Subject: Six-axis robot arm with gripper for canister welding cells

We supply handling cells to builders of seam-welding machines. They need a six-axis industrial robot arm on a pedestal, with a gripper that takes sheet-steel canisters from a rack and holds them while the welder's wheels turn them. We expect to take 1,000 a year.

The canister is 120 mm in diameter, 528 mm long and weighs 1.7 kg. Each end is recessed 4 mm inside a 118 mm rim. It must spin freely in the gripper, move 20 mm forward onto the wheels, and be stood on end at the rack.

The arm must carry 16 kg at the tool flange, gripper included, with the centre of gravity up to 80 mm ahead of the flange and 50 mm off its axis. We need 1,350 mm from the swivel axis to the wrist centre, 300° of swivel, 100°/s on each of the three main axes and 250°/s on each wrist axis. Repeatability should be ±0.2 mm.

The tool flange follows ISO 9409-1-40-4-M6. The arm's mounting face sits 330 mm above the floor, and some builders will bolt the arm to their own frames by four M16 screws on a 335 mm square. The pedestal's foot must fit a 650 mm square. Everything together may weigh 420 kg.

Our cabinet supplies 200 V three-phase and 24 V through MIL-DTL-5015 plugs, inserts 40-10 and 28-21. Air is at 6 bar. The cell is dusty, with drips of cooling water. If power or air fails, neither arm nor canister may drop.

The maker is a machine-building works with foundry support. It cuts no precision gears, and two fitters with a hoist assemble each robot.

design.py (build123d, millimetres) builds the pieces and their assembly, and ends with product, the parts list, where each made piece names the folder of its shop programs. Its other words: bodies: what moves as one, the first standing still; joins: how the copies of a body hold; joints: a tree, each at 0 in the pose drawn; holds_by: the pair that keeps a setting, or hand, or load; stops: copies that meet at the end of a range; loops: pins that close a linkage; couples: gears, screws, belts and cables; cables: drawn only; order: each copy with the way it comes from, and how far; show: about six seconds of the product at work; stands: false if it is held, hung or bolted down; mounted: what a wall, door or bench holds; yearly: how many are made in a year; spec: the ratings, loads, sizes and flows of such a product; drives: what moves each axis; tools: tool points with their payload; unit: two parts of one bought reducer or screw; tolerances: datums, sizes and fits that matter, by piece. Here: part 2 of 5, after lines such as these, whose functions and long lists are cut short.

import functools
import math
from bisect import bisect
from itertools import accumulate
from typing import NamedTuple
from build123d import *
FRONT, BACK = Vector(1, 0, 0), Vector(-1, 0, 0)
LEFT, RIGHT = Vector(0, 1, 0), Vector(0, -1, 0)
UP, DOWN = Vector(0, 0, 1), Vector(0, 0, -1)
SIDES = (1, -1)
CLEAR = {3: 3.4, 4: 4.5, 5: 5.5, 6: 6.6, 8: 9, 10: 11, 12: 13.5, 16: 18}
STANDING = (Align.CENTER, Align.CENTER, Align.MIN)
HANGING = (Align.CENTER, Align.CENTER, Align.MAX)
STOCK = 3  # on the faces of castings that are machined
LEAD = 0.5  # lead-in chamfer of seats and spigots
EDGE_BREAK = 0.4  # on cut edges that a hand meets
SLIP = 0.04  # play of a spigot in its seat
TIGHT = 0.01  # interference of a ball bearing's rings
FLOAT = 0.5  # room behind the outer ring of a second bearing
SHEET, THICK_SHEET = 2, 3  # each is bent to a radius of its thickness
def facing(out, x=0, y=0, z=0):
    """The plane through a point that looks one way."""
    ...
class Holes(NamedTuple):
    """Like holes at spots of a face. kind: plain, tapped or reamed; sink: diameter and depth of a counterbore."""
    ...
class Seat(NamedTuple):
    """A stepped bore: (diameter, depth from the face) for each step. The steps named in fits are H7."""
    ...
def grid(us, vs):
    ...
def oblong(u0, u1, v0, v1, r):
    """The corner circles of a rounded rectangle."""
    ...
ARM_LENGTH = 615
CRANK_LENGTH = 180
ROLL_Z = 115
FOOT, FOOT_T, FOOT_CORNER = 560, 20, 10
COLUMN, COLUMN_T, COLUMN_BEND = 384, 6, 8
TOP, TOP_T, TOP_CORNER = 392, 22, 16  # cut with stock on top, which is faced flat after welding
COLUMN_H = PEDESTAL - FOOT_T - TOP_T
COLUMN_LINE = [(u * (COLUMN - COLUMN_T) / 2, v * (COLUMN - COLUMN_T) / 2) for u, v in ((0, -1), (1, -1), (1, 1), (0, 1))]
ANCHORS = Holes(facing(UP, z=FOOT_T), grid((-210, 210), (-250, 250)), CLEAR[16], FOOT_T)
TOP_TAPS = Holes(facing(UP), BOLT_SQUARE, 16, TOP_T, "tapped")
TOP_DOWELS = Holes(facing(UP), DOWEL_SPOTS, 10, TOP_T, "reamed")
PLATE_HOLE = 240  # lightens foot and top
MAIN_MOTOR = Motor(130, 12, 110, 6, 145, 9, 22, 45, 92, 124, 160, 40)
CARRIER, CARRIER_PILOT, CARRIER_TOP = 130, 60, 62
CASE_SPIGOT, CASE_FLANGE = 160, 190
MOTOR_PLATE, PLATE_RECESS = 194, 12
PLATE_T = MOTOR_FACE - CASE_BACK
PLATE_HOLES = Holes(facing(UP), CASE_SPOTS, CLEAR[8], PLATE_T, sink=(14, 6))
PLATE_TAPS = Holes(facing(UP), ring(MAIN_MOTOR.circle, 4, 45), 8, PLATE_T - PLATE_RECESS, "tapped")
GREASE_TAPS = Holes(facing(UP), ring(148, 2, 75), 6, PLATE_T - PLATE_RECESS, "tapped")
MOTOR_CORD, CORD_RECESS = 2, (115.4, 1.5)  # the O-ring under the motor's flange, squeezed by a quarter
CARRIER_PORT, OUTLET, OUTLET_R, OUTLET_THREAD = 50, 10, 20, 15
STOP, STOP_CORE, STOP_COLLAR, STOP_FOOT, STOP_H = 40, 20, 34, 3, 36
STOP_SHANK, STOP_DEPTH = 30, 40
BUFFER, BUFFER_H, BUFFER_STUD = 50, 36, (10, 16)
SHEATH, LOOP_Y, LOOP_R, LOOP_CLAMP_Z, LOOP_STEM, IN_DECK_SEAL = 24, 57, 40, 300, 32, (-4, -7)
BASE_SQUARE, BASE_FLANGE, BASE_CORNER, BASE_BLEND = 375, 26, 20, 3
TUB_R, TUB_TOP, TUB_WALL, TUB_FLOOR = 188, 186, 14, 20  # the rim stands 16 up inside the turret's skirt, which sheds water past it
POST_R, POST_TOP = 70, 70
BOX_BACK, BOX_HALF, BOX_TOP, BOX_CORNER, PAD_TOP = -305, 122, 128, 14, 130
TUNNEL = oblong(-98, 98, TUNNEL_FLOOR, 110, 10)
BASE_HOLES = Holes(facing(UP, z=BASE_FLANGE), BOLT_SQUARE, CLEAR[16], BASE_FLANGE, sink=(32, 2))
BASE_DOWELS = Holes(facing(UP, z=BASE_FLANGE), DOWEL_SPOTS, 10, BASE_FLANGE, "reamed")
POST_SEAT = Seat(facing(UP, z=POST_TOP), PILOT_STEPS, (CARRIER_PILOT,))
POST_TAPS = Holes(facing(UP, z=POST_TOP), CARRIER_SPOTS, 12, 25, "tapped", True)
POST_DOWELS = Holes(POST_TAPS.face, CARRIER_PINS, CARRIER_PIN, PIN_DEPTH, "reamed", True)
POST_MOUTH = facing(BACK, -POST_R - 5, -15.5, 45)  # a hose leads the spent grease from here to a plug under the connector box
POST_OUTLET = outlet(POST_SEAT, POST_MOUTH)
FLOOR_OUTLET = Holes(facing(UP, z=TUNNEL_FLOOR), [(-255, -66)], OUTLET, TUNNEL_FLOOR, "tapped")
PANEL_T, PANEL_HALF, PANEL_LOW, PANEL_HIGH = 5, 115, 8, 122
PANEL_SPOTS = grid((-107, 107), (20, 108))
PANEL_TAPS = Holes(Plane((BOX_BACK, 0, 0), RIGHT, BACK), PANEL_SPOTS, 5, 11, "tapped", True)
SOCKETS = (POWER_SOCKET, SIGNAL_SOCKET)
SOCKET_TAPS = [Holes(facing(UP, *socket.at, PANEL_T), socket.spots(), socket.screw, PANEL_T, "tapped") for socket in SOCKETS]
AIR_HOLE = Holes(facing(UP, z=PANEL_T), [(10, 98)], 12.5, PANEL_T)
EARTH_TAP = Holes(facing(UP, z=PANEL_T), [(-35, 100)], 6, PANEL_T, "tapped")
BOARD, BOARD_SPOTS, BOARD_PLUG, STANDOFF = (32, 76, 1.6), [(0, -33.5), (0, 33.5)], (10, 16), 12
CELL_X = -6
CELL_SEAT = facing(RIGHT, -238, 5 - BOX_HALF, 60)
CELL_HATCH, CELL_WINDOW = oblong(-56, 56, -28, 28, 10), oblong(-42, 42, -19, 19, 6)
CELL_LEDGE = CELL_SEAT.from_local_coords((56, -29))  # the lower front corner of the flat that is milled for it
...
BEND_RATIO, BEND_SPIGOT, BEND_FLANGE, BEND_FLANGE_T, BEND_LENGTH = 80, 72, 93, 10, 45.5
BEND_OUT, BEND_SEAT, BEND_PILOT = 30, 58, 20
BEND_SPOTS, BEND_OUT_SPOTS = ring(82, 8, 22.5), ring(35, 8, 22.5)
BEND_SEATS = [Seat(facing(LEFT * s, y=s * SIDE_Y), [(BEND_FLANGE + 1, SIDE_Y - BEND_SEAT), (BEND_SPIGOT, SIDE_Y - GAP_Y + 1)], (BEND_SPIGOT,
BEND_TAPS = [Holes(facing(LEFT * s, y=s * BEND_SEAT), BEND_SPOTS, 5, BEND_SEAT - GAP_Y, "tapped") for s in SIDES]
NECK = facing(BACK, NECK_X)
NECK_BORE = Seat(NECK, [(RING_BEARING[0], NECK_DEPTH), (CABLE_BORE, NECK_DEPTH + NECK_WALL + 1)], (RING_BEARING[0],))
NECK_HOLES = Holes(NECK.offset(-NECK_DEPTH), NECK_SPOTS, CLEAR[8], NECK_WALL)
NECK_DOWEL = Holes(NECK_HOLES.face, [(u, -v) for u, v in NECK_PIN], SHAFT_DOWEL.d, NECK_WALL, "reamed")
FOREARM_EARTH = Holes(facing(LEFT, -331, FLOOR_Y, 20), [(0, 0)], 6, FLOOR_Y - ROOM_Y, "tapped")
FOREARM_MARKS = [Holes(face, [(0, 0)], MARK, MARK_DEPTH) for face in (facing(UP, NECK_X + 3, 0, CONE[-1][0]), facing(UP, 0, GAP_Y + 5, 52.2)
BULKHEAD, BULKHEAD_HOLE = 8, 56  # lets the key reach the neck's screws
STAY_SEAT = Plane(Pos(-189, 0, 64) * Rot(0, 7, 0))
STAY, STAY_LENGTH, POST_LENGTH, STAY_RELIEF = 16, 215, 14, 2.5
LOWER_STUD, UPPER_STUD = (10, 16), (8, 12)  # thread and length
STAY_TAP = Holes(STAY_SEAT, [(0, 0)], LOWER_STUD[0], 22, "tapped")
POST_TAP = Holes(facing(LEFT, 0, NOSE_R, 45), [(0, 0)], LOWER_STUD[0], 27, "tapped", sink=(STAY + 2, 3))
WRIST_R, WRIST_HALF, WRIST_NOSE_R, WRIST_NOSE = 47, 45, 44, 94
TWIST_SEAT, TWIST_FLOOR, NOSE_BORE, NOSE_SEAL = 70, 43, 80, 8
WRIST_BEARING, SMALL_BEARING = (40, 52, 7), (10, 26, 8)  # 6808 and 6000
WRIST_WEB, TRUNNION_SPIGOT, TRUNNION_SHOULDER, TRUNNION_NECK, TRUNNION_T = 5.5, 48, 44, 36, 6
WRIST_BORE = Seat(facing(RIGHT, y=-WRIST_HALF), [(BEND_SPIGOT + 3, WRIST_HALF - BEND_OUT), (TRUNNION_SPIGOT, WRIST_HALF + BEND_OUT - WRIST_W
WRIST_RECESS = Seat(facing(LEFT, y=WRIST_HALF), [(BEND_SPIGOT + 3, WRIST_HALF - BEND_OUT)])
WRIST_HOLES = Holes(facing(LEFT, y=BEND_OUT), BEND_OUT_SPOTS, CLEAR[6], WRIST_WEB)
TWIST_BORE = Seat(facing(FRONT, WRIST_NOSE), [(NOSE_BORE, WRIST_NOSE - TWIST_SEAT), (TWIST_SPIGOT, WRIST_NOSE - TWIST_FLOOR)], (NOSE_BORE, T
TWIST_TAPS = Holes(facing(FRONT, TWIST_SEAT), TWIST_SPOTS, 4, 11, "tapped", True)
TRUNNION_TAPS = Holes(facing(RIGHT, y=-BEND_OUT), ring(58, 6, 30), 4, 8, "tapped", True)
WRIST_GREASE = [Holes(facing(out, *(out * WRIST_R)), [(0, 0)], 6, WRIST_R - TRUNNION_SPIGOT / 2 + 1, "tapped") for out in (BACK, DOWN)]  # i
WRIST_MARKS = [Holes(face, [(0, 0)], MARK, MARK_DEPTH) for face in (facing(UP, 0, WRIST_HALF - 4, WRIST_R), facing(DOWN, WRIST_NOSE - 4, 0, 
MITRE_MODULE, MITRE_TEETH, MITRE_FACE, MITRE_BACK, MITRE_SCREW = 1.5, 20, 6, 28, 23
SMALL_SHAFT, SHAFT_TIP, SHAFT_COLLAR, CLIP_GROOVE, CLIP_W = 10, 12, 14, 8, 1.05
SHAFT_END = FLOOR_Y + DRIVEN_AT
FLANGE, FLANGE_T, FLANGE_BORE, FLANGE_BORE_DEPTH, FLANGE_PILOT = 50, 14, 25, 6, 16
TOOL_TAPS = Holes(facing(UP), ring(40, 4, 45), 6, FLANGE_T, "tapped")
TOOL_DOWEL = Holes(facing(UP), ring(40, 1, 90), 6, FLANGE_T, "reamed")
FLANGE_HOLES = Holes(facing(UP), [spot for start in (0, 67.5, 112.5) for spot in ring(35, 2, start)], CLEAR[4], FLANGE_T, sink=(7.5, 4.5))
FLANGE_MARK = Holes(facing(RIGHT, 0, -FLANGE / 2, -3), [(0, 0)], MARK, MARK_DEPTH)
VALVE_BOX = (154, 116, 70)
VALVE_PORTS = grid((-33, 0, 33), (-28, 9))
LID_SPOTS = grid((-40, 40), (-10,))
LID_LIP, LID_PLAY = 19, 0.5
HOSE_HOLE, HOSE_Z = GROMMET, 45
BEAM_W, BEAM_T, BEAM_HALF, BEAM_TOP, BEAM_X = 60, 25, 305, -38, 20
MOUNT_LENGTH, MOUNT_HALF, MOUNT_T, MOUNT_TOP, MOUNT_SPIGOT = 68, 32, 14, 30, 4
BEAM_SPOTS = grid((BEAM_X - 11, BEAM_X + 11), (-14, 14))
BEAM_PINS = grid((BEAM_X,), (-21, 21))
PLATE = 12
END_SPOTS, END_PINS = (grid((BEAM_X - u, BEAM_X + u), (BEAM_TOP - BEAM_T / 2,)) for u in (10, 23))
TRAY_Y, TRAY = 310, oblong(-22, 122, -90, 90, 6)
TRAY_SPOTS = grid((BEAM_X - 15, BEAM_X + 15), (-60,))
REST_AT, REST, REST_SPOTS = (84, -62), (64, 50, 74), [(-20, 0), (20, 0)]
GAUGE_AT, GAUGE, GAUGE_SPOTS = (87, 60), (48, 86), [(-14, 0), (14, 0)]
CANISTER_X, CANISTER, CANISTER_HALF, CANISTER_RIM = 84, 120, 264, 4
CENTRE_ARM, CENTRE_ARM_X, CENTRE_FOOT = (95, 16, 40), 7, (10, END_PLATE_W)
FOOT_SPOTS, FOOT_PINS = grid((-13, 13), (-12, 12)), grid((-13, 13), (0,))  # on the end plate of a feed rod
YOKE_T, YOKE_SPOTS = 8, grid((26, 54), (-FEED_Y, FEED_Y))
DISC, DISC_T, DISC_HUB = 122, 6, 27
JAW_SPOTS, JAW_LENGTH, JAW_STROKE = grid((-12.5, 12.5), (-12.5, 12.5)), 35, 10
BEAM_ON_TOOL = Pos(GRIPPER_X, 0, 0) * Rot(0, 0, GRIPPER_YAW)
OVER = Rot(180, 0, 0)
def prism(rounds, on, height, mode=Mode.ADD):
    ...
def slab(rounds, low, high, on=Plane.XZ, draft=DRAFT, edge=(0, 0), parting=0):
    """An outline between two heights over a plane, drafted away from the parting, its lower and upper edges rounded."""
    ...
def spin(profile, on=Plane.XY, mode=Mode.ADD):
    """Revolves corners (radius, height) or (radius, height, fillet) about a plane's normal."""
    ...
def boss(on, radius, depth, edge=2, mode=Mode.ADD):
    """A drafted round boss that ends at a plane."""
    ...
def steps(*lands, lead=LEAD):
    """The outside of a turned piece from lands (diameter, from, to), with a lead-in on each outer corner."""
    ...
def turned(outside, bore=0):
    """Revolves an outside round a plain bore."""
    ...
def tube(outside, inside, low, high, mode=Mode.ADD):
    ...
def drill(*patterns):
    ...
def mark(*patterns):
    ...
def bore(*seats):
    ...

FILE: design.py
def skim(face, across, height=3 * STOCK):
    """Takes the stock off a face."""
    with Locations(face):
        Cylinder(across / 2, height, align=STANDING, mode=Mode.SUBTRACT)


def break_rims(part, *planes):
    """Chamfers the outline of the face that lies in each plane."""
    faces = [face for plane in planes for face in part.faces().filter_by(plane) if plane.contains(face.center(), 0.01)]
    chamfer([edge for face in faces for edge in face.outer_wire().edges()], EDGE_BREAK)


def blend(part, radius):
    """Fillets the corner where the last feature meets the casting."""
    fillet(part.edges(Select.NEW), radius)


def roof(face, pull, across, height=STOCK):
    """Drafts the stock on a face that stands along the mould's pull, from a ridge on the parting."""
    half, ridge = across / 2, height + across / 100
    with BuildSketch(Plane(face.origin, pull, pull.cross(face.z_dir))) as gable:
        Polygon((-half, height), (0, ridge), (half, height), (half, ridge + 10), (-half, ridge + 10), align=None)
    extrude(gable.sketch, half, both=True, mode=Mode.SUBTRACT)


def fold(middle, on, width, thickness=SHEET, radius=None):
    """A bent strip along its middle line, half of its width to each side of a plane."""
    with BuildSketch(on) as section:
        with BuildLine():
            FilletPolyline(*middle, radius=(radius or thickness) + thickness / 2)
        trace(line_width=thickness)
    extrude(section.sketch, width / 2, both=True)


def cross_section(x, z0, z1, y0, y1, fullness, draft):
    """A rounded section across X whose halves lean in from the parting at y = 0."""
    z, half, edges = (z0 + z1) / 2, (z1 - z0) / 2, []
    for wide in (y0, y1):
        lean = min(draft * abs(wide), 0.6 * half)
        turns = [k * math.pi / 400 for k in range(401)]
        rise = [math.sin(t) ** (2 / fullness) if 0 < k < 400 else 0 for k, t in enumerate(turns)]
        fine = [(x, wide * r, z + (half - lean * r) * math.copysign(abs(math.cos(t)) ** (2 / fullness), math.cos(t))) for t, r in zip(turns, rise)]
        run = [0, *accumulate(map(math.dist, fine, fine[1:]))]
        spots = [(bisect(run, s := run[-1] * k / 12) - 1, s) for k in range(1, 12)]
        between = [Vector(fine[i]) + (Vector(fine[i + 1]) - Vector(fine[i])) * ((s - run[i]) / (run[i + 1] - run[i])) for i, s in spots]
        ways = [Vector(0, way * wide, -lean).normalized() * (run[-1] / 12) for way in SIDES]
        edges.append(Edge.make_spline([Vector(fine[0]), *between, Vector(fine[-1])], ways, parameters=list(range(13)), scale=False))
    return Wire(edges)


def evenly(rows, count):
    """Rows at even steps, on curves through the given ones that never overshoot them."""
    spans = [math.hypot(b[0] - a[0], max(abs(v - u) for u, v in zip(a[1:5], b[1:5]))) for a, b in zip(rows, rows[1:])]
    rates = [[(v - u) / h for u, v in zip(a, b)] for a, b, h in zip(rows, rows[1:], spans)]
    slopes = [rates[0], *([2 * p * q / (p + q) if p * q > 0 else 0 for p, q in zip(a, b)] for a, b in zip(rates, rates[1:])), rates[-1]]
    out = []
    for i in range(count):
        s, k = i * sum(spans) / (count - 1), 0
        while k < len(spans) - 1 and s > spans[k]:
            s, k = s - spans[k], k + 1
        t, h = s / spans[k], spans[k]
        out.append([(1 + 2 * t) * (1 - t) ** 2 * a + t * (1 - t) ** 2 * h * p + t * t * (3 - 2 * t) * b + t * t * (t - 1) * h * q for a, b, p, q in zip(rows[k], rows[k + 1], slopes[k], slopes[k + 1])])
    return out


def sculpted(rows, wall=0, barrel=0, count=20):
    """A smooth body through rows, or with a wall the room in it. barrel: the radius with which it begins round Y."""
    rows = [(x, z0 + wall, z1 - wall, y0 + wall, y1 - wall, n) for x, z0, z1, y0, y1, n in rows]
    if barrel:
        x, z0, z1, *rest = rows[0]
        rows = [(x - (barrel - wall) * math.sqrt(1 - f * f), z0 * f, z1 * f, *rest) for f in BARREL] + rows
    rows = evenly(rows, count)
    near = [(rows[max(k - 1, 0)], rows[min(k + 1, count - 1)]) for k in range(count)]
    steep = [min(math.hypot(1, max(abs(b[1] - a[1]), abs(b[2] - a[2])) / (b[0] - a[0])), 4) for a, b in near]
    return Solid.make_loft([cross_section(*row, math.tan(math.radians(2)) * s) for row, s in zip(rows, steep)])


# ---- Pedestal
def make_foot_plate():
    with BuildPart() as part:
        with BuildSketch():
            RectangleRounded(FOOT, FOOT, FOOT_CORNER)
            Circle(PLATE_HOLE / 2, mode=Mode.SUBTRACT)
        extrude(amount=FOOT_T)
        break_rims(part, facing(DOWN), ANCHORS.face)
        drill(ANCHORS)
    return part.part


def make_column_half():
    """A folded channel; two are welded into the column."""
    with BuildPart() as part:
        fold(COLUMN_LINE, Plane.XY, COLUMN_H, COLUMN_T, COLUMN_BEND)
    return part.part


def make_top_plate():
    with BuildPart() as part:
        with BuildSketch():
            RectangleRounded(TOP, TOP, TOP_CORNER)
            Circle(PLATE_HOLE / 2, mode=Mode.SUBTRACT)
        extrude(amount=-TOP_T)
        break_rims(part, facing(DOWN, z=-TOP_T), TOP_TAPS.face)
        drill(TOP_TAPS, TOP_DOWELS)
    return part.part


# ---- Base
def base_outside():
    half = BASE_SQUARE / 2
    with BuildPart() as part:
        add(slab(oblong(-half, half, -half, half, BASE_CORNER), -STOCK, BASE_FLANGE, Plane.XY, edge=(0, 2), parting=-STOCK))
        spin([(0, 0), (TUB_R - 3, 0), (TUB_R - 10, TUB_TOP, 3), (0, TUB_TOP)])
        blend(part, BASE_BLEND)
        add(slab(oblong(BOX_BACK - 2 * STOCK, -100, -BOX_HALF, BOX_HALF, BOX_CORNER), -STOCK, BOX_TOP, Plane.XY, edge=(0, 8), parting=-STOCK))
        blend(part, BASE_BLEND)
        add(slab(HOOD_PAD, PAD_FOOT, PAD_TOP + STOCK, Plane.XY, PAD_DRAFT, parting=PAD_FOOT))
        add(slab([(u, v, r - STOCK) for u, v, r in BAR_SLOT], 0, BAR_T + 1, BAR_SEAT.offset(STOCK), -2, (3, 0)), mode=Mode.SUBTRACT)
    return part.part


def base_room(past=1):
    """The tunnel to the connectors with the battery's window, and the cable well round the reducer's post"""
    inner = TUB_R - 3 - TUB_WALL
    with BuildPart() as part:
        prism(TUNNEL, Plane.YZ.offset(BOX_BACK - 2 * STOCK - past), 200 + past)
        prism(BAR_RIB, Plane.XZ.offset(-BOX_HALF), 2 * BOX_HALF, Mode.SUBTRACT)
        prism(CELL_WINDOW, CELL_SEAT.offset(-25), 25 + 2 * STOCK + past)
        spin([(0, POST_TOP + STOCK), (POST_R, POST_TOP + STOCK, 3), (POST_R + 3, TUB_FLOOR, 8), (inner - 3, TUB_FLOOR, 8), (inner - 3, TUB_TOP + past), (0, TUB_TOP + past)])
        boss(POST_MOUTH, OUTLET, 12, 1, Mode.SUBTRACT)
    return part.part


def base_hollow(past=1):
    """Keeps the post's walls even"""
    with BuildPart() as part:
        boss(facing(UP, z=30), 52, 30 + STOCK + past, 10)
    return part.part


def make_base():
    with BuildPart() as part:
        add(base_outside())
        add([base_room(), base_hollow()], mode=Mode.SUBTRACT)
        skim(facing(DOWN), 2 * BASE_SQUARE)
        skim(POST_SEAT.face, 2 * POST_R + 10)
        skim(facing(BACK, BOX_BACK, 0, BOX_TOP / 2), 3 * BOX_HALF)
        prism(oblong(BOX_BACK, -TUB_R + 2, -BOX_HALF, BOX_HALF, 0), facing(UP, z=PAD_TOP), 2 * STOCK, Mode.SUBTRACT)
        prism(BAR_SLOT, BAR_SEAT, BAR_T, Mode.SUBTRACT)
        prism(oblong(BOX_BACK, 10, -21, 0, 10), facing(UP, *CELL_LEDGE), BOX_TOP, Mode.SUBTRACT)
        bore(POST_SEAT)
        drill(BASE_HOLES, BASE_DOWELS, POST_TAPS, POST_DOWELS, PANEL_TAPS, HOOD_TAPS, SWITCH_TAPS, SWITCH_WAYS, BASE_CLAMP_TAP, BASE_EARTH, DRAIN, BASE_ZERO)
        drill(BAR_TAPS, CELL_TAPS, *POST_OUTLET, FLOOR_OUTLET)
    return part.part


def make_stop_bar():
    with BuildPart() as part:
        prism(STOP_BAR, Plane.XY, BAR_T)
        drill(BAR_HOLES, SWIVEL_STOP)
    return part.part


def make_battery_hatch():
    with BuildPart() as part:
        prism(CELL_HATCH, Plane.XY, THICK_SHEET)
        with Locations(*CELL_TAPS.spots):
            Hole(CLEAR[4] / 2)
        drill(STANDOFF_HOLES)
    return part.part


def make_connector_plate():
    with BuildPart() as part:
        prism(oblong(-PANEL_HALF, PANEL_HALF, PANEL_LOW, PANEL_HIGH, 6), Plane.XY, PANEL_T)
        with Locations(*PANEL_SPOTS):
            Hole(CLEAR[5] / 2)
        for socket in SOCKETS:
            with Locations(socket.at):
                Hole(socket.hole / 2)
        drill(*SOCKET_TAPS, AIR_HOLE, EARTH_TAP)
    return part.part


HOOD_LINE = [(-HOOD_HALF - HOOD_FOOT, SHEET / 2), (-HOOD_HALF, SHEET / 2), (-HOOD_HALF, HOOD_H), (HOOD_HALF, HOOD_H), (HOOD_HALF, SHEET / 2), (HOOD_HALF + HOOD_FOOT, SHEET / 2)]
FLAP_LINE = [(HOOD_BACK - HOOD_FLAP, 1), (HOOD_BACK - HOOD_FLAP, HOOD_H), (HOOD_FRONT, HOOD_H)]
FLAP_W = 2 * (HOOD_HALF - 5)


def make_switch_hood():
    with BuildPart() as part:
        fold(HOOD_LINE, Plane.YZ.offset((HOOD_BACK + HOOD_FRONT) / 2), HOOD_FRONT - HOOD_BACK)
        fold(FLAP_LINE, Plane.XZ, FLAP_W)
        with Locations(*HOOD_TAPS.spots):
            Hole(CLEAR[6] / 2)
    return part.part


STOP_OUTSIDE, SWIVEL_PIN = (steps((STOP_SHANK + PRESS, -depth, 0), (STOP_COLLAR, 0, STOP_FOOT), (STOP_CORE, STOP_FOOT, STOP_H - 1)) for depth in (STOP_DEPTH, BAR_T - 1))
STOP_RING = (STOP_CORE - 1, 26, 30)  # the stretched sleeve sinks into it


def stop_pin(outside):
    """Left soft, so that it bends in a crash before the castings break"""
    with BuildPart() as part:
        turned(outside)
        tube(STOP, *STOP_RING, Mode.SUBTRACT)
    return part.part


def make_stop_pin():
    return stop_pin(STOP_OUTSIDE)


def make_swivel_pin():
    return stop_pin(SWIVEL_PIN)


def make_battery_board():
    """Keeps the encoders' counts while the cabinet is off"""
    with BuildPart() as part:
        with BuildSketch():
            Rectangle(*BOARD[:2])
            with Locations(*BOARD_SPOTS):
                Circle(1.6, mode=Mode.SUBTRACT)
            with Locations(*[(CELL_X + 6 * s, 23.2 * s) for s in SIDES]):  # the cell holder's pegs
                Circle(1.3, mode=Mode.SUBTRACT)
        extrude(amount=BOARD[2])
    return part.part


# ---- Turret
def turret_drum():
    with BuildPart() as part:
        spin([(0, HUB_LOW - STOCK), (HUB_R + 5, HUB_LOW - STOCK), (HUB_R + 5, DRUM_LOW), (DRUM_R - 26, DRUM_LOW), (DRUM_R, DRUM_LOW + 28, 12), (DRUM_R, DECK - 2, 10), (60, DECK + 4), (0, DECK + 4)])
        add(slab(DOG, -DOG_HALF, DOG_HALF, edge=(3, 3)))
        add(slab(BUFFER_LUG, -BUFFER / 2 - 2, BUFFER / 2 + 2, Plane(BUFFER_SEAT.origin, BUFFER_SEAT.x_dir, RIGHT), 0, (2, 2)))
        add(slab(SWITCH_PAD, -10, 0, SHOULDER_SWITCHES[0], -5))
        prism(oblong(-12, 9, DECK_UNDER - LOOP_CLAMP_Z, 12, 6), LOOP_CLAMP_TAP.face, -LOOP_POST)
    return part.part


def turret_outside():
    with BuildPart() as part:
        add(turret_drum())
        add([slab(CHEEK, -CHEEK_OUT, -CHEEK_IN, draft=1.2, edge=(12, 0)), slab(CHEEK, CHEEK_IN, CHEEK_OUT, draft=1.2, edge=(0, 12))])
        add(slab(DUCT_RIM, -DUCT_FACE - STOCK, -60, draft=DUCT_DRAFT))
        add(slab(SWITCH_PAD, -10, 0, SHOULDER_SWITCHES[1], -5))
        with Locations(*LIFT_TAPS[0].places(), *LIFT_TAPS[1].places()):
            Cone(15, 14, 20, align=HANGING)
        blend(part, 2.5)
    return part.part


def turret_room(past=1):
    """The cable chamber under the deck, the swivel motor's well and the duct"""
    low, half = HUB_LOW - STOCK - past, WELL_SQUARE / 2
    with BuildPart() as part:
        spin([(HUB_R, low), (DRUM_R - 40, low), (DRUM_R - 40, DRUM_LOW + 4), (DRUM_R - 13, DRUM_LOW + 33, 8), (DRUM_R - 13, DECK_UNDER, 8), (WELL_R + 12, DECK_UNDER, 8), (WELL_R + 12, 192, 8), (HUB_R, 180, 5)])
        prism(oblong(-half, half, -half, half, WELL_CORNER), Plane.XY.offset(low), 180 - low)
        prism([(x, y, 9) for x, y in GREASE_TAPS.spots], Plane.XY.offset(low), 180 - low)  # lets the grease gun reach the swivel
        spin([(0, 178), (WELL_R, 178, 3), (WELL_R, DECK + 10), (0, DECK + 10)])
        with Locations(*[(x, y, DECK_UNDER - 1) for x, y in DECK_WAYS]):
            Cylinder(DECK_WAY / 2, 24, align=STANDING)
        prism(DUCT_WINDOW, Plane.XZ.offset(-DUCT_FACE - STOCK - past), 95 + past)
        add(slab(BUFFER_POCKET, DECK_UNDER - 1, DECK_UNDER + BUFFER_POCKET_DEPTH, Plane.XY, 5, (0, 5), DECK_UNDER - 1))
    return part.part


def cheek_pockets():
    return [slab(CHEEK_POCKET, 16 - CHEEK_OUT, 1 - CHEEK_IN, edge=(8, 0), parting=1 - CHEEK_IN), slab(CHEEK_POCKET, CHEEK_IN - 1, CHEEK_OUT - 16, edge=(0, 8), parting=CHEEK_IN - 1)]


def rear_notch():
    return slab(REAR_NOTCH, -CHEEK_IN - REAR_SUNK, 1 - CHEEK_IN, edge=(3, 0), parting=1 - CHEEK_IN)


def make_turret():
    with BuildPart() as part:
        add(turret_outside())
        add([turret_room(), *cheek_pockets(), rear_notch()], mode=Mode.SUBTRACT)
        skim(HUB_SEAT.face, 2 * HUB_R + 20)
        skim(DUCT_TAPS.face, 320)
        bore(HUB_SEAT, *CHEEK_SEATS)
        prism(oblong(WELL_SQUARE / 2 - 10, HUB_R + 5, -WELL_DRAIN_W / 2, WELL_DRAIN_W / 2, 0), WELL_DRAIN, 12, Mode.SUBTRACT)
        drill(HUB_TAPS, FIXTURE_TAPS, DUCT_TAPS, GUARD_TAPS, DECK_CLAMP_TAP, *CHEEK_TAPS, *CHEEK_WAYS, *LIFT_TAPS)
        drill(BUFFER_TAP, REAR_STOP, *SHOULDER_SWITCH_TAPS, LOOP_CLAMP_TAP, TURRET_EARTH, TURRET_ZERO, *CHEEK_ZEROS)
    return part.part


def make_duct_cover():
    with BuildPart() as part:
        with BuildSketch():
            RectangleRounded(*DUCT_COVER, 7)
        extrude(amount=THICK_SHEET)
        with Locations(*DUCT_TAPS.spots):
            Hole(CLEAR[5] / 2)
    return part.part


GUARD_LINE = [(THICK_SHEET / 2, GUARD_LIP), (THICK_SHEET / 2, THICK_SHEET / 2), (GUARD_W, THICK_SHEET / 2)]
GUARD_SPOTS = [(u - GUARD_X, v + GUARD_LOW - GUARD_TAPS.face.origin.Z) for u, v in GUARD_TAPS.spots]


def make_motor_guard():
    """An upright angle on the cheek, behind the shoulder motor."""
    height = GUARD_HIGH - GUARD_LOW
    with BuildPart() as part:
        fold(GUARD_LINE, Plane.XZ.offset(height / 2), height, THICK_SHEET)
        prism(oblong(GUARD_W / 2, GUARD_FOOT[0], -GUARD_FOOT[1], 0, 0), Plane.XY, THICK_SHEET)
        with Locations(*GUARD_SPOTS):
            Hole(CLEAR[6] / 2)
    return part.part


PLATE_OUTSIDE = steps((MOTOR_PLATE - 0.15, -PLATE_T, 0), lead=1)
PLATE_BORE = Seat(facing(DOWN, z=-PLATE_T), [(CASE_SPIGOT, PLATE_RECESS), (MAIN_MOTOR.spigot, PLATE_T)], (CASE_SPIGOT,))
PLATE_MOUTH = Seat(facing(UP), [CORD_RECESS])


def make_motor_plate():
    with BuildPart() as part:
        turned(PLATE_OUTSIDE)
        bore(PLATE_BORE, PLATE_MOUTH)
        drill(PLATE_HOLES, PLATE_TAPS, GREASE_TAPS)
    return part.part


# ---- Lower arm, crank and link
@functools.cache
def arm_outside():
    with BuildPart() as part:
        add(sculpted(ARM_ROWS, barrel=ARM_HUB, count=40))
        add(slab(FORK, STOCK - FORK_OUT, FORK_OUT - STOCK, edge=(6, 6)))
        blend(part, 5)
        boss(ARM_PILOT.face.offset(STOCK), ARM_BOSS / 2, 26)
        boss(SUPPORT_SEAT.face.offset(STOCK), SUPPORT_BOSS / 2, 14)
        add(slab(STOP_PAD, -7, 0, STOP_FACE, -15))
        add(slab(REAR_PAD, 1 - OUTPUT_Y, 0, draft=-1.5, edge=(2, 0), parting=1 - OUTPUT_Y))
        for taps in CAP_TAPS:
            boss(taps.face.offset(STOCK), CAP / 2, 10)
    return part.part

@functools.cache
def arm_room(past=1):
    """The hollow of the arm with its ways out through the hub and the fork"""
    gap = LUG_HALF + PIVOT_GAP
    with BuildPart() as part:
        add(sculpted(ARM_ROWS[:-1] + [(FORK_FLOOR - 14, *ARM_ROWS[-1][1:])], ARM_WALL, ARM_HUB, 40))
        boss(facing(RIGHT, y=46), 58, 40, 6, Mode.SUBTRACT)
        boss(facing(LEFT, y=-15), 50, 30, 4, Mode.SUBTRACT)
        boss(Plane(LINK_STOP.places(-LINK_STOP.depth)[0] * OVER), STOP_SHANK - 3, 32, 3, Mode.SUBTRACT)
        prism(oblong(-OUTLET_RIB, 2 * OUTLET_RIB, -OUTLET_RIB, OUTLET_RIB, 8), ARM_MOUTH, -45, Mode.SUBTRACT)
        with Locations(facing(RIGHT)):
            Cylinder(33, STOCK - SUPPORT_Y + past, align=STANDING)
        prism(oblong(-26, 26, -40, 12, 12), Plane.YZ.offset(FORK_FLOOR - 30), 35)
        prism(oblong(FORK_FLOOR, ARM_LENGTH + 50 + past, -gap, gap, 5), Plane.XY.offset(-70), 125)
        boss(facing(LEFT, ARM_LENGTH, -LUG_HALF), PIN_LAND / 2 + 1, 5, 1, Mode.SUBTRACT)  # the spacer's seat
    return part.part


def make_lower_arm():
    with BuildPart() as part:
        add(arm_outside())
        add(arm_room(), mode=Mode.SUBTRACT)
        skim(ARM_PILOT.face, CARRIER + 20)
        skim(SUPPORT_SEAT.face, 120)
        for taps in CAP_TAPS:
            skim(taps.face, CAP + 10)
        bore(ARM_PILOT, SUPPORT_SEAT, FORK_SEAT)
        drill(ARM_TAPS, ARM_DOWELS, ARM_ZERO, ARM_WAY, ARM_EARTH, PAD_WAY, LINK_STOP, *LINK_SWITCH_TAPS, *TOOLING_HOLES, *CAP_TAPS, *ARM_OUTLET)
    return part.part


JOURNAL_END = SUPPORT_Y + RING_BEARING[2]


def crank_outside():
    with BuildPart() as part:
        add(slab(CRANK, -CRANK_HALF, CRANK_HALF, Plane.XZ.offset(-CRANK_MID), 2, (4, 4)))
        boss(CRANK_PILOT.face.offset(STOCK), CARRIER / 2 + 1, 12)
        blend(part, 4)
        boss(facing(LEFT, y=JOURNAL_END + STOCK), JOURNAL_SHOULDER / 2 - 0.5, 28)
        blend(part, 5)
        boss(CRANK_EYE_FACE.offset(STOCK), 28, 24)
        blend(part, 5)
    return part.part


def make_crank():
    journal = (RING_BEARING[0] + TIGHT) / 2
    with BuildPart() as part:
        add(crank_outside())
        skim(CRANK_PILOT.face, CARRIER + 20)
        skim(CRANK_EYE_FACE, 70)
        spin([(0, JOURNAL_END), (journal - LEAD, JOURNAL_END), (journal, JOURNAL_END - LEAD), (journal, SUPPORT_Y), (50, SUPPORT_Y), (50, 0), (0, 0)], facing(LEFT), Mode.SUBTRACT)
        bore(CRANK_PILOT, CRANK_EYE)
        drill(CRANK_TAPS, CRANK_DOWELS, CRANK_ZERO, *CRANK_OUTLET)
    return part.part


def circlip_groove(x, y):
    with Locations(facing(LEFT, x, y)):
        Cylinder(CIRCLIP_GROOVE / 2, CIRCLIP_GROOVE_W, mode=Mode.SUBTRACT)


@functools.cache
def link_outside():
    half = EYE_HALF + STOCK
    with BuildPart() as part:
        add(sculpted(LINK_ROWS, count=26))
        for x, out in ((0, BACK), (ARM_LENGTH, FRONT)):
            spin([(0, -half), (EYE_R - 1, -half, 5), (EYE_R, 0), (EYE_R - 1, half, 5), (0, half)], Plane((x, 0, 0), out, LEFT))
            blend(part, 4)
    return part.part


def make_link():
    with BuildPart() as part:
        add(link_outside())
        bore(*EYE_SEATS, *[Seat(facing(RIGHT, x, -EYE_HALF), [(PIVOT_SEAT, 1)], (PIVOT_SEAT,)) for x in (0, ARM_LENGTH)])
        drill(LINK_HOLES, *EYE_GREASE)
        for x in (0, ARM_LENGTH):
            circlip_groove(x, 0)
            for s in SIDES:
                skim(facing(LEFT * s, x, s * EYE_HALF), 3 * EYE_R)
    return part.part


def pin_outside(half, far, *head):
    """A pin through an eye of that half width, with its nut's seat at -far; head: the lands beyond the seal's."""
    shoulder = half - SEAL_W - 1
    tail = steps((PIN_THREAD, -far - PIN_TAIL, 1 - far), (PIN_RELIEF, 1 - far, 4 - far), (PIN_RELIEF, 4 - far, 0), lead=1)[:5]
    return tail + steps((PIVOT_BORE - 0.01, 4 - far, shoulder), (PIN_LAND, shoulder, head[0][1]), *head)


ELBOW_SHAFT = pin_outside(LUG_HALF, FORK_OUT, (PIN_HEAD - 0.01, LUG_HALF + 1, FORK_OUT))
LINK_PIN = pin_outside(EYE_HALF, CLEVIS_OUT, (PIN_HEAD - 0.01, EYE_HALF + 1, CLEVIS_OUT + STOCK))
CRANK_PIN = pin_outside(EYE_HALF, -CRANK_BOSS, (PIN_HEAD + PRESS, -CRANK_BOSS, CRANK_OUT), (CRANK_PIN_HEAD, CRANK_OUT, CRANK_OUT + 5))


def socket_hole(outside):
    return Holes(facing(UP, z=outside[-1][1]), [(0, 0)], PIN_SOCKET - 0.1, PIN_SOCKET_DEPTH + 3)


def socket_pin(outside):
    end = outside[-1][1]
    with BuildPart() as part:
        turned(outside)
        drill(socket_hole(outside))
        hexagon(PIN_SOCKET, end - PIN_SOCKET_DEPTH, end, Mode.SUBTRACT)
    return part.part


def make_elbow_shaft():
    return socket_pin(ELBOW_SHAFT)


def make_link_pin():
    return socket_pin(LINK_PIN)


def make_crank_pin():
    """Overhung, so its thick end is pressed into the crank, up to its head."""
    with BuildPart() as part:
        turned(CRANK_PIN)
    return part.part


SPACER_OUTSIDE, SPACER_BORE = steps((PIN_LAND, 0, SPACER)), PIVOT_BORE + 0.05


def make_pivot_spacer():
    with BuildPart() as part:
        turned(SPACER_OUTSIDE, SPACER_BORE)
    return part.part


ELBOW_SLEEVE, EYE_SLEEVE = ([(PIN_LAND / 2, s * (SEAL_W + 1 + PIVOT_WIDTH - half)) for s in SIDES] for half in (LUG_HALF, EYE_HALF))


def make_elbow_sleeve():
    with BuildPart() as part:
        turned(ELBOW_SLEEVE, SPACER_BORE)
    return part.part


def make_eye_sleeve():
    with BuildPart() as part:
        turned(EYE_SLEEVE, SPACER_BORE)
    return part.part


CAP_OUTSIDE = steps((CAP, 0, CAP_T), (CAP_BOSS, CAP_T, CAP_H), lead=1.5)
CAP_ROOM = Seat(facing(DOWN), [(39, PIN_TAIL + 1)])


def make_elbow_cap():
    with BuildPart() as part:
        turned(CAP_OUTSIDE)
        bore(CAP_ROOM)
        drill(CAP_HOLES)
    return part.part


# ---- Elbow housing and roll drive
@functools.cache
def housing_outside():
    with BuildPart() as part:
        add(sculpted(HOUSING_ROWS))
        add(slab([(u, v, 4) for u, v, _ in TAIL], -70, 70, draft=-2), mode=Mode.SUBTRACT)
        spin([(0, 2 * STOCK), (NOSE_R, 2 * STOCK), (NOSE_R, -26, 30), (40, -56), (0, -56)], NOSE)
        blend(part, 10)
        roof(NOSE, LEFT, 2 * NOSE_R + 6)
        add(slab(LUG, -LUG_CAST, LUG_CAST, edge=(3, 3)))
        blend(part, 5)
        for s in SIDES:
            boss(facing(LEFT * s, y=s * (LUG_HALF + STOCK)), 31, 8)
        add(slab(HATCH, -28, STOCK, HATCH_TAPS.face, -3, parting=STOCK))
        add(slab(CLEVIS, -CLEVIS_OUT - STOCK, CLEVIS_OUT + STOCK, edge=(3, 3)))
        add(slab(oblong(EAR_X - 2 * STOCK, EAR_FRONT + 2, ROLL_Z - EAR_HALF, ROLL_Z + EAR_HALF, 9), -ROLL_MOTOR_Y - 42, -20, draft=1.1, edge=(4, 0)))
        for place in VALVE_TAPS.places():
            boss(Plane(place * Rot(0, 0, 90)), 11, 30)
    return part.part


@functools.cache
def housing_room(past=1):
    """The hollow of the housing with the roll belt's chamber and window"""
    rows = [(-150, 58, 122, -37, 37, 4), (-100, 24, 160, -42, 42, 4.5), (-50, 44, 183, -44, 44, 4.5), (-5, 58, 186, -44, 44, 4), (31, 57, 183, -46, 46, 3), (58, 62, 174, -50, 50, 2.2)]
    with BuildPart() as part:
        add(sculpted(rows))
        with Locations(NOSE.offset(STOCK + past)):
            Cylinder(ROLL_SPIGOT / 2 - STOCK, 40 + past, align=HANGING)
        prism([(0, ROLL_Z, 33), (ROLL_MOTOR_Y, ROLL_Z, 25)], Plane.YZ.offset(EAR_X + 9), 20.5)
        prism(HATCH_WINDOW, HATCH_TAPS.face.offset(-30), 30 + STOCK + past)
    return part.part


def clevis_gap():
    gap = EYE_HALF + PIVOT_GAP
    with BuildPart() as part:
        prism([(-CRANK_LENGTH, 0, EYE_R + 8), (-240, 20, 10), (-240, -50, 10), (-95, -50, 10), (-95, -14, 10)], Plane.XZ.offset(-gap), 2 * gap)
        boss(facing(LEFT, -CRANK_LENGTH, -EYE_HALF), PIN_LAND / 2 + 1, 5, 1, Mode.SUBTRACT)  # the spacer's seat
    return part.part


def make_elbow_housing():
    with BuildPart() as part:
        add(housing_outside())
        add([housing_room(), clevis_gap()], mode=Mode.SUBTRACT)
        skim(NOSE, 2 * NOSE_R + 10)
        prism(oblong(EAR_X - 20, EAR_X, ROLL_Z - 60, ROLL_Z + 60, 0), Plane.XZ.offset(-EAR_ROOT - 100), 100, Mode.SUBTRACT)
        prism([(u, v, r + 1) for u, v, r in HATCH], HATCH_TAPS.face, 2 * STOCK, Mode.SUBTRACT)
        bore(*LUG_FACES, LUG_SEAT, *CLEVIS_FACES, CLEVIS_SEAT, NOSE_SEAT, EAR_SEAT)
        for s in SIDES:
            circlip_groove(0, s * LUG_GROOVE)
        drill(NOSE_TAPS, CONE_TAPS, EAR_TAPS, LUG_WAY, LUG_GREASE, FLANK_WAY, VALVE_TAPS, VALVE_WAY, HATCH_TAPS, HOUSING_EARTH, ONWARD_EARTH)
    return part.part


def make_belt_hatch():
    """Behind it the wrist's four leads are unplugged and the forearm's earth wire unscrewed, and a new roll belt goes on over their ends"""
    with BuildPart() as part:
        prism(HATCH, Plane.XY, THICK_SHEET)
        with Locations(*HATCH_TAPS.spots, *COUPLER_SPOTS.values()):
            Hole(CLEAR[4] / 2)
    return part.part


def make_motor_spacer():
    """Takes the roll motor's spigot and slides with it, 1 mm each way, to tension the belt"""
    with BuildPart() as part:
        with BuildSketch():
            RectangleRounded(ROLL_MOTOR.square, ROLL_MOTOR.square, 8)
            Circle(ROLL_MOTOR.spigot / 2 + 0.25, mode=Mode.SUBTRACT)
            with Locations(*EAR_TAPS.spots):
                Circle(ROLL_MOTOR.hole / 2, mode=Mode.SUBTRACT)
        extrude(amount=-MOTOR_SPACER)
    return part.part


def cone_outside():
    with BuildPart() as part:
        with BuildSketch(Plane.XZ):
            with BuildLine():
                Spline(*CONE, tangents=[(-0.025, 1), (-0.025, 1)])
                Polyline(CONE[-1], (0, CONE[-1][1]), (0, CONE[0][1]), CONE[0])
            make_face()
        revolve(axis=Axis.Z)
        with PolarLocations(0, 4, 45):  # scallops for the screws' heads
            add(slab(SCALLOP, 0, 130, Plane.XY.offset(CONE_GRIP + 2), -1.2), mode=Mode.SUBTRACT)
    return part.part


def cone_room(past=1):
    with BuildPart() as part:
        turned([(CONE_ROOM[0][0], -STOCK - past), *CONE_ROOM[:-1], (CONE_ROOM[-1][0], CONE_LENGTH + STOCK + past)])
    return part.part


CONE_PILOT = Seat(facing(DOWN), [(ROLL_FLANGE, CONE_RECESS)], (ROLL_FLANGE,))
CONE_NECK = Seat(facing(UP, z=CONE_LENGTH), [(RING_BEARING[1] - TIGHT, NECK_SEAT + FLOAT), (NECK_SHOULDER, NECK_SEAT + 4)], (RING_BEARING[1] - TIGHT,))


def make_roll_housing():
    with BuildPart() as part:
        add(cone_outside())
        add(cone_room(), mode=Mode.SUBTRACT)
        for seat in (CONE_PILOT, CONE_NECK):
            skim(seat.face, 3 * NOSE_R)
            bore(seat)
        drill(CONE_HOLES, POST_TAP)
        mark(CONE_MARK)
    return part.part


SHAFT_OUTSIDE = steps(
    (SHAFT_PILOT - SLIP, -SHAFT_NOSE, 0),
    (SHAFT_FLANGE, 0, SHAFT_FLANGE_T),
    (SHAFT_BODY, SHAFT_FLANGE_T, SHAFT_JOURNAL),
    (RING_BEARING[0] + TIGHT, SHAFT_JOURNAL, SHAFT_JOURNAL + RING_BEARING[2]),
    (RING_BEARING[0] - 0.01, SHAFT_JOURNAL + RING_BEARING[2] + 1, SHAFT_LENGTH),
)
BARB_GROOVE = (BARB + 0.3, BARB_W - SHAFT_NOSE, 2 * BARB_W - SHAFT_NOSE)


def make_roll_shaft():
    with BuildPart() as part:
        turned(SHAFT_OUTSIDE, CABLE_BORE)
        tube(BARB_GROOVE[0], 0, *BARB_GROOVE[1:], Mode.SUBTRACT)
        drill(SHAFT_HOLES, SHAFT_TAPS, SHAFT_DOWEL)
    return part.part


def make_neck_ring():
    """Spreads the pull of the neck's screws over the casting"""
    with BuildPart() as part:
        tube(NECK_RING[0], CABLE_BORE, 0, NECK_RING[1])
        with Locations(*NECK_SPOTS):
            Hole(CLEAR[8] / 2)
    return part.part


BARB_AT = SLEEVE_GRIP - BARB_W - 0.2
SLEEVE_OUTSIDE = steps((CABLE_BORE, 0, BARB_AT - 2), (BARB, BARB_AT - 0.5, BARB_AT), (CABLE_BORE, BARB_AT, SLEEVE_GRIP), (CABLE_BORE + 2, SLEEVE_GRIP, SLEEVE), lead=0.2)


def make_cable_sleeve():
    with BuildPart() as part:
        turned(SLEEVE_OUTSIDE, SLEEVE_BORE)
    return part.part


def tip_radius(teeth):
    return teeth * BELT_PITCH / math.tau - 0.57


def pulley_outside(teeth):
    tip = tip_radius(teeth)
    return [(tip + PULLEY_LIP, 0), (tip + PULLEY_LIP, PULLEY_RIM), (tip, PULLEY_RIM), (tip, PULLEY_W)]


def pulley_bore(shaft):
    return Seat(facing(UP, z=PULLEY_W), [(shaft, PULLEY_W)], (shaft,))


def pulley_tap(teeth, shaft):
    return Holes(facing(FRONT, tip_radius(teeth), 0, (PULLEY_W + PULLEY_RIM) / 2), [(0, 0)], 4, tip_radius(teeth) - shaft / 2 + 1, "tapped")


def keyway(shaft):
    """Width of a hub's keyway, and how far from the axis it ends."""
    width, height = HUB_KEYS[shaft]
    return width, shaft / 2 + height + 0.2


def cut_keyway(shaft, length):
    width, reach = keyway(shaft)
    Box(reach, width, length, align=(Align.MAX, Align.CENTER, Align.MIN), mode=Mode.SUBTRACT)


def tooth_gap(teeth):
    """One side of a gap along X: where its rounded edge leaves the rim, where that meets the flank, where the flank ends, and the root."""
    tip, half = tip_radius(teeth), GROOVE_W / 2
    turn = math.asin((half + TOOTH_EDGE) / (tip - TOOTH_EDGE))
    return [(tip * math.cos(turn), tip * math.sin(turn)), ((tip - TOOTH_EDGE) * math.cos(turn), half), (tip - GROOVE_DEPTH + half, half), (tip - GROOVE_DEPTH, 0)]


def pulley(teeth, shaft):
    """A keyed, toothed pulley with one rim; the two of a belt face opposite ways."""
    rim, edge, flank, root = tooth_gap(teeth)
    with BuildSketch() as gap:
        with BuildLine():
            RadiusArc(rim, edge, TOOTH_EDGE)
            Line(edge, flank)
            RadiusArc(flank, root, -GROOVE_W / 2)
            Polyline(rim, (rim[0] + 1, rim[1]), (rim[0] + 1, 0))
            mirror(about=Plane.XZ)
        make_face()
    with BuildPart() as part:
        turned(pulley_outside(teeth))
        bore(pulley_bore(shaft))
        with BuildSketch(Plane.XY.offset(PULLEY_RIM)):
            with PolarLocations(0, teeth):
                add(gap.sketch)
        extrude(amount=PULLEY_W, mode=Mode.SUBTRACT)
        cut_keyway(shaft, PULLEY_W)
        drill(pulley_tap(teeth, shaft))
    return part.part


def make_motor_pulley():
    return pulley(SMALL_TEETH, WRIST_MOTOR.shaft)


def make_wrist_pulley():
    return pulley(SMALL_TEETH, SMALL_SHAFT)


def make_roll_pulley():
    return pulley(LARGE_TEETH, ROLL_INPUT)


# ---- Forearm and wrist
def forearm_outside():
    side = SIDE_Y + STOCK
    pocket = [(u, v, r - STOCK) for u, v, r in BELT_POCKET]
    with BuildPart() as part:
        add(slab(FOREARM, -side, side, draft=FOREARM_DRAFT))
        spin([(0, 2 * STOCK), (CONE[-1][0], 2 * STOCK), (CONE[-1][0], -8, 30), (52, -60), (0, -60)], NECK)
        blend(part, 6)
        roof(NECK, LEFT, 100)
        boss(Plane(STAY_SEAT.location * Rot(0, 0, 90)), 12, 16)
        for s in SIDES:
            add(slab(pocket, 0, 15, facing(LEFT * s, y=s * (FLOOR_Y + STOCK)), -3), mode=Mode.SUBTRACT)
    return part.part


def forearm_room(past=1):
    """The motors' room with its four windows, and the gap of the fork"""
    with BuildPart() as part:
        prism(oblong(-ROOM_Y, ROOM_Y, -44, 44, 10), Plane.YZ.offset(-348), 348 + FORK_ROOT - BULKHEAD)
        prism(oblong(-36, 36, -30, 30, 10), Plane.YZ.offset(NECK_X + NECK_DEPTH + NECK_WALL + STOCK), 40)
        for window in MOTOR_WINDOWS:
            prism(window, Plane.XZ.offset(-FLOOR_Y - STOCK - past), 2 * (FLOOR_Y + STOCK + past))
        with Locations(facing(FRONT, FORK_ROOT)):
            Cylinder(BULKHEAD_HOLE / 2, 3 * BULKHEAD)
        prism(oblong(FORK_ROOT, 72 + past, -GAP_Y, GAP_Y, 6), Plane.XY.offset(-55 - past), 110 + 2 * past)
    return part.part


def make_forearm():
    with BuildPart() as part:
        add(forearm_outside())
        add(forearm_room(), mode=Mode.SUBTRACT)
        skim(NECK, 120)
        for s in SIDES:
            skim(facing(LEFT * s, -170, s * SIDE_Y), 500)
            prism(BELT_POCKET, facing(LEFT * s, y=s * FLOOR_Y), 20, Mode.SUBTRACT)
        prism(NECK_POCKET, facing(LEFT, y=NECK_POCKET_FLOOR), SIDE_Y - NECK_POCKET_FLOOR, Mode.SUBTRACT)
        bore(*BEND_SEATS, NECK_BORE)
        drill(*BEND_TAPS, *FLOOR_TAPS, *COVER_TAPS, NECK_HOLES, NECK_DOWEL, STAY_TAP, FOREARM_EARTH)
        mark(*FOREARM_MARKS)
    return part.part


COVER_EDGE = [(u, v, r - 3) for u, v, r in FOREARM]


def cover_outside():
    with BuildPart() as part:
        add(slab(COVER_EDGE, -2, COVER_RIM, Plane.XY, 3, (0, 1.5), -2))
        add(slab([(u, v, r - 11) for u, v, r in COVER_EDGE], COVER_RIM - 1, COVER_H, Plane.XY, 14, (0, 8), COVER_RIM - 1))
        blend(part, 2)
    return part.part


def cover_room():
    return slab([(u, v, r - 9 - COVER_WALL) for u, v, r in COVER_EDGE], -3, COVER_H - COVER_WALL, Plane.XY, 14, (0, 4), -3)


def make_forearm_cover():
    """Bedded on sealing compound."""
    with BuildPart() as part:
        add(cover_outside())
        add(cover_room(), mode=Mode.SUBTRACT)
        skim(facing(DOWN, -170), 500)
        drill(COVER_HOLES)
    return part.part


def make_motor_bracket():
    """Slides in its slots to tension the belt"""
    with BuildPart() as part:
        with BuildSketch():
            RectangleRounded(*BRACKET[:2], 12)
            Circle(WRIST_MOTOR.spigot / 2 + 0.25, mode=Mode.SUBTRACT)
            with Locations(*BRACKET_SPOTS):
                SlotCenterToCenter(BRACKET_SLOT, CLEAR[4], mode=Mode.SUBTRACT)
        extrude(amount=BRACKET[2])
        drill(BRACKET_TAPS)
    return part.part


def wrist_outside():
    with BuildPart() as part:
        with Locations(Plane((0, 0, 0), BACK, LEFT)):
            Cylinder(WRIST_R, 2 * WRIST_HALF + 10)
        with Locations(facing(FRONT)):
            Cylinder(WRIST_NOSE_R, WRIST_NOSE + 5, align=STANDING)
        blend(part, 3)
        for seat in (WRIST_BORE, WRIST_RECESS, TWIST_BORE):
            roof(seat.face, UP, 100, 2)
    return part.part


def wrist_room(past=1):
    with BuildPart() as part:
        with Locations(facing(RIGHT, y=BEND_OUT - WRIST_WEB - 2)):
            Cylinder(21, WRIST_HALF + 25 + past, align=STANDING)
        spin([(0, 0), (19, 0), (19, 28), (28, TWIST_FLOOR - 1), (28, WRIST_NOSE + 4 + past), (0, WRIST_NOSE + 4 + past)], facing(FRONT))
    return part.part


def make_wrist_body():
    with BuildPart() as part:
        add(wrist_outside())
        add(wrist_room(), mode=Mode.SUBTRACT)
        for seat in (WRIST_BORE, WRIST_RECESS, TWIST_BORE):
            skim(seat.face, 3 * WRIST_R)
            bore(seat)
        drill(WRIST_HOLES, TRUNNION_TAPS, TWIST_TAPS, *WRIST_GREASE)
        mark(*WRIST_MARKS)
    return part.part


TRUNNION_NOSE, TRUNNION_END, BEVEL_SEAL = BEND_OUT - 4, SHAFT_END - PULLEY_W - 1, 4
COLLAR_END, CLIP_AT = MITRE_BACK + 2, TRUNNION_END - BEVEL_SEAL - 2
TRUNNION_OUTSIDE = steps(
    (TRUNNION_SPIGOT - SLIP, TRUNNION_NOSE, BEND_OUT),
    (BEND_SPIGOT - 2, BEND_OUT, BEND_OUT + TRUNNION_T),
    (TRUNNION_SHOULDER, BEND_OUT + TRUNNION_T, GAP_Y),
    (WRIST_BEARING[0] + TIGHT, GAP_Y, GAP_Y + WRIST_BEARING[2] + 1),
    (TRUNNION_NECK, GAP_Y + WRIST_BEARING[2] + 1, TRUNNION_END),
)
BEARING_GAP = CLIP_AT - COLLAR_END - 2 * SMALL_BEARING[2]
BUSH_OUTSIDE, BUSH_BORE = steps((SMALL_BEARING[1] - 0.1, 0, BEARING_GAP)), 22
TRUNNION_BORE = Seat(facing(DOWN, z=TRUNNION_NOSE), [(SMALL_BEARING[1] - TIGHT, CLIP_AT - TRUNNION_NOSE), (BUSH_BORE, TRUNNION_END - TRUNNION_NOSE)], (SMALL_BEARING[1] - TIGHT,))
BEVEL_CLIP = (27.2, 21.6, 1.2)  # DIN 472: groove, inside, width; it holds the outer rings against the bore's shoulder
BEVEL_GROOVE = (BEVEL_CLIP[0], COLLAR_END - BEVEL_CLIP[2] - 0.1, COLLAR_END)
TRUNNION_HOLES = Holes(facing(UP, z=BEND_OUT + TRUNNION_T), TRUNNION_TAPS.spots, CLEAR[4], TRUNNION_T)
FORK_HOLES = Holes(facing(UP, z=BEND_FLANGE_T), BEND_SPOTS, CLEAR[5], BEND_FLANGE_T)
HOLDER_OUTSIDE = steps((BEND_SPIGOT - SLIP, GAP_Y - BEND_SEAT, 0), (BEND_FLANGE, 0, BEND_FLANGE_T))
HOLDER_BORE = Seat(facing(DOWN, z=GAP_Y - BEND_SEAT), [(WRIST_BEARING[1] - TIGHT, WRIST_BEARING[2] + FLOAT), (49, WRIST_BEARING[2] + 2), (TRUNNION_NECK + 1, BEND_SEAT - GAP_Y + BEND_FLANGE_T)], (WRIST_BEARING[1] - TIGHT,))


def make_bearing_holder():
    """Holds the wrist's second bearing in the fork"""
    with BuildPart() as part:
        turned(HOLDER_OUTSIDE)
        bore(HOLDER_BORE)
        drill(FORK_HOLES)
    return part.part


def make_trunnion():
    """The wrist body's stub axle, with the bevel shaft inside"""
    with BuildPart() as part:
        turned(TRUNNION_OUTSIDE)
        bore(TRUNNION_BORE)
        tube(BEVEL_GROOVE[0], 0, *BEVEL_GROOVE[1:], Mode.SUBTRACT)
        drill(TRUNNION_HOLES)
    return part.part


def make_bearing_spacer():
    with BuildPart() as part:
        turned(BUSH_OUTSIDE, BUSH_BORE)
    return part.part


BEVEL_SHAFT = steps((SMALL_SHAFT - 0.01, SHAFT_TIP, MITRE_BACK), (SHAFT_COLLAR, MITRE_BACK, COLLAR_END), (SMALL_SHAFT + TIGHT, COLLAR_END, CLIP_AT), (SMALL_SHAFT - 0.01, CLIP_AT + CLIP_W, SHAFT_END))
BEVEL_FLATS = [(SHAFT_TIP, MITRE_BACK - 2), (SHAFT_END - PULLEY_W, SHAFT_END)]


def flat_on(shaft, low, high):
    with Locations((shaft / 2 - FLAT, 0, low)):
        Box(2, shaft, high - low, align=(Align.MIN, Align.CENTER, Align.MIN), mode=Mode.SUBTRACT)


def key_on(shaft, middle, mode=Mode.ADD):
    """A round-ended key opposite a shaft's flat, or its seat."""
    width, height = HUB_KEYS[shaft]
    with BuildSketch(facing(BACK, -shaft / 2 - height, 0, middle)) as outline:
        SlotOverall(HUB_KEY_LENGTH, width, rotation=90)
    extrude(outline.sketch, -width, mode=mode)

BEVEL_KEYS = (MITRE_BACK - 7, SHAFT_END - PULLEY_W / 2)


def make_shaft_key():
    with BuildPart() as part:
        key_on(SMALL_SHAFT, 0)
    return part.part


def make_bevel_shaft():
    with BuildPart() as part:
        turned(BEVEL_SHAFT)
        spin([(CLIP_GROOVE / 2, CLIP_AT), (SMALL_SHAFT, CLIP_AT), (SMALL_SHAFT, CLIP_AT + CLIP_W), (CLIP_GROOVE / 2, CLIP_AT + CLIP_W)], mode=Mode.SUBTRACT)  # DIN 6799
        for low, high in BEVEL_FLATS:
            flat_on(SMALL_SHAFT, low, high)
        for middle in BEVEL_KEYS:
            key_on(SMALL_SHAFT, middle, Mode.SUBTRACT)
    return part.part


FLANGE_OUTSIDE = steps((FLANGE, -FLANGE_T, 0))
FLANGE_SEAT = Seat(facing(UP), [(FLANGE_BORE, FLANGE_BORE_DEPTH), (FLANGE_PILOT, FLANGE_T)], (FLANGE_BORE,))


def make_tool_flange():
    with BuildPart() as part:
        turned(FLANGE_OUTSIDE)
        bore(FLANGE_SEAT)
        drill(TOOL_TAPS, TOOL_DOWEL, FLANGE_HOLES)
        mark(FLANGE_MARK)
    return part.part


# ---- Valve box and conduit stays
def tray_line(across):
    half = (across - THICK_SHEET) / 2
    return [(-half, VALVE_BOX[2]), (-half, THICK_SHEET / 2), (half, THICK_SHEET / 2), (half, VALVE_BOX[2])]


BOX_CORNER = 4 * THICK_SHEET + 1
BOX_FLOOR_HOLES = [(u, VALVE_BOX[2] / 2 + 5, d) for holes, d in ((VALVE_TAPS, CLEAR[6]), (VALVE_WAY, VALVE_WAY.d)) for u, _ in holes.spots]


def make_valve_box():
    length, height, depth = VALVE_BOX
    with BuildPart() as part:
        fold(tray_line(length), Plane.XZ, height - BOX_CORNER, THICK_SHEET)
        fold(tray_line(height), Plane.YZ, length - BOX_CORNER, THICK_SHEET)
        with Locations(*VALVE_PORTS):
            Hole(CLEAR[10] / 2, 2 * THICK_SHEET)
        for u, z, d in BOX_FLOOR_HOLES:
            with Locations(facing(RIGHT, u, -height / 2, z)):
                Hole(d / 2, 2 * THICK_SHEET)
        with Locations(facing(FRONT, length / 2, HOSE_Z - height / 2, depth / 2)):
            Hole(HOSE_HOLE / 2, 2 * THICK_SHEET)
    return part.part


LID_TOP = (VALVE_BOX[1] + SHEET) / 2 + SHEET
LID_LINE = [(-VALVE_BOX[1] / 2, VALVE_BOX[2] + SHEET / 2), (LID_TOP, VALVE_BOX[2] + SHEET / 2), (LID_TOP, -SHEET / 2 - LID_PLAY), (LID_TOP - LID_LIP, -SHEET / 2 - LID_PLAY)]


def make_valve_lid():
    """Folded over the box's top, with a lip on its face."""
    with BuildPart() as part:
        fold(LID_LINE, Plane.YZ, VALVE_BOX[0])
        with Locations(*[(u, v, VALVE_BOX[2]) for u, v in LID_SPOTS]):
            Hole(CLEAR[5] / 2, 2 * SHEET)
    return part.part


def stay_outside(length):
    lower, upper = ([(d / 2 - 1, -stud), (d / 2, 1 - stud), (d / 2, -STAY_RELIEF), (d / 2 - 1, -STAY_RELIEF), (d / 2 - 1, 0), (STAY / 2 - LEAD, 0), (STAY / 2, LEAD)] for d, stud in (LOWER_STUD, UPPER_STUD))
    return lower + [(r, length - h) for r, h in upper[::-1]]


def tommy_hole(length):
    """Takes the bar that tightens a stay"""
    return Holes(facing(FRONT, STAY / 2, 0, length - POST_LENGTH / 2), [(0, 0)], 5, STAY)


def make_conduit_stay():
    with BuildPart() as part:
        turned(stay_outside(STAY_LENGTH))
        drill(tommy_hole(STAY_LENGTH))
    return part.part


def make_conduit_post():
    with BuildPart() as part:
        turned(stay_outside(POST_LENGTH))
        drill(tommy_hole(POST_LENGTH))
    return part.part


# ---- Gripper
MOUNT_HOLES = Holes(facing(FRONT, MOUNT_T), TOOL_TAPS.spots, CLEAR[6], MOUNT_T)
MOUNT_DOWEL = Holes(facing(FRONT, MOUNT_T), TOOL_DOWEL.spots, 6, MOUNT_T, "reamed")
MOUNT_FOOT = Holes(Plane(BEAM_ON_TOOL * Pos(0, 0, BEAM_TOP + MOUNT_T)), BEAM_SPOTS, CLEAR[6], MOUNT_T)
MOUNT_PINS = Holes(MOUNT_FOOT.face, BEAM_PINS, 6, MOUNT_T, "reamed")
BEAM_DOWELS = Holes(facing(UP, z=BEAM_TOP), BEAM_PINS, 6, 10, "reamed", True)
BEAM_TAPS = Holes(facing(UP, z=BEAM_TOP), BEAM_SPOTS + [(u, s * (TRAY_Y + v)) for s in SIDES for u, v in TRAY_SPOTS], 6, BEAM_T, "tapped")
END_TAPS = [Holes(facing(LEFT * s, y=s * BEAM_HALF), [(u, -s * v) for u, v in END_SPOTS], 8, 16, "tapped", True) for s in SIDES]
END_DOWELS = [Holes(taps.face, [(u, -s * v) for u, v in END_PINS], 6, 10, "reamed", True) for s, taps in zip(SIDES, END_TAPS)]
UPRIGHT_PINS = Holes(facing(UP, z=PLATE), END_PINS, 6, PLATE, "reamed")
DISTRIBUTOR, DISTRIBUTOR_Y, DISTRIBUTOR_Z = (50, 32, 28), 275, -45
DISTRIBUTOR_TAPS = Holes(facing(BACK, BEAM_X - BEAM_W / 2, DISTRIBUTOR_Y, DISTRIBUTOR_Z), grid((-12, 12), (5,)), 5, 10, "tapped", True)
TRAY_HOLES = TRAY_SPOTS + [(at[0] + u, at[1] + v) for at, spots in ((REST_AT, REST_SPOTS), (GAUGE_AT, GAUGE_SPOTS)) for u, v in spots]
REST_TAPS = Holes(facing(DOWN), REST_SPOTS, 6, 15, "tapped", True)
PAD_TAP = Holes(facing(UP, z=REST[2]), [(0, 0)], 10, 24, "tapped", True)
GAUGE_TAPS = Holes(facing(RIGHT, z=PLATE / 2), GAUGE_SPOTS, 6, 15, "tapped", True)
CENTRE = CANISTER_X - CENTRE_ARM_X
FOOT_HOLES = Holes(facing(BACK), FOOT_SPOTS, CLEAR[5], CENTRE_FOOT[0])
FOOT_DOWELS = Holes(facing(BACK), FOOT_PINS, 4, CENTRE_FOOT[0], "reamed")
YOKE_TAPS = Holes(facing(DOWN, -CENTRE_ARM_X, 0, -CENTRE_ARM[2] / 2), [(x, 0) for x, _ in YOKE_SPOTS[::2]], 8, 20, "tapped", True)
CENTRE_HOLE = Holes(facing(LEFT, CENTRE, CENTRE_ARM[1] / 2), [(0, 0)], DISC_HUB + 1, CENTRE_ARM[1])
JAW_TAPS = Holes(CENTRE_HOLE.face, JAW_SPOTS, 4, CENTRE_ARM[1], "tapped")
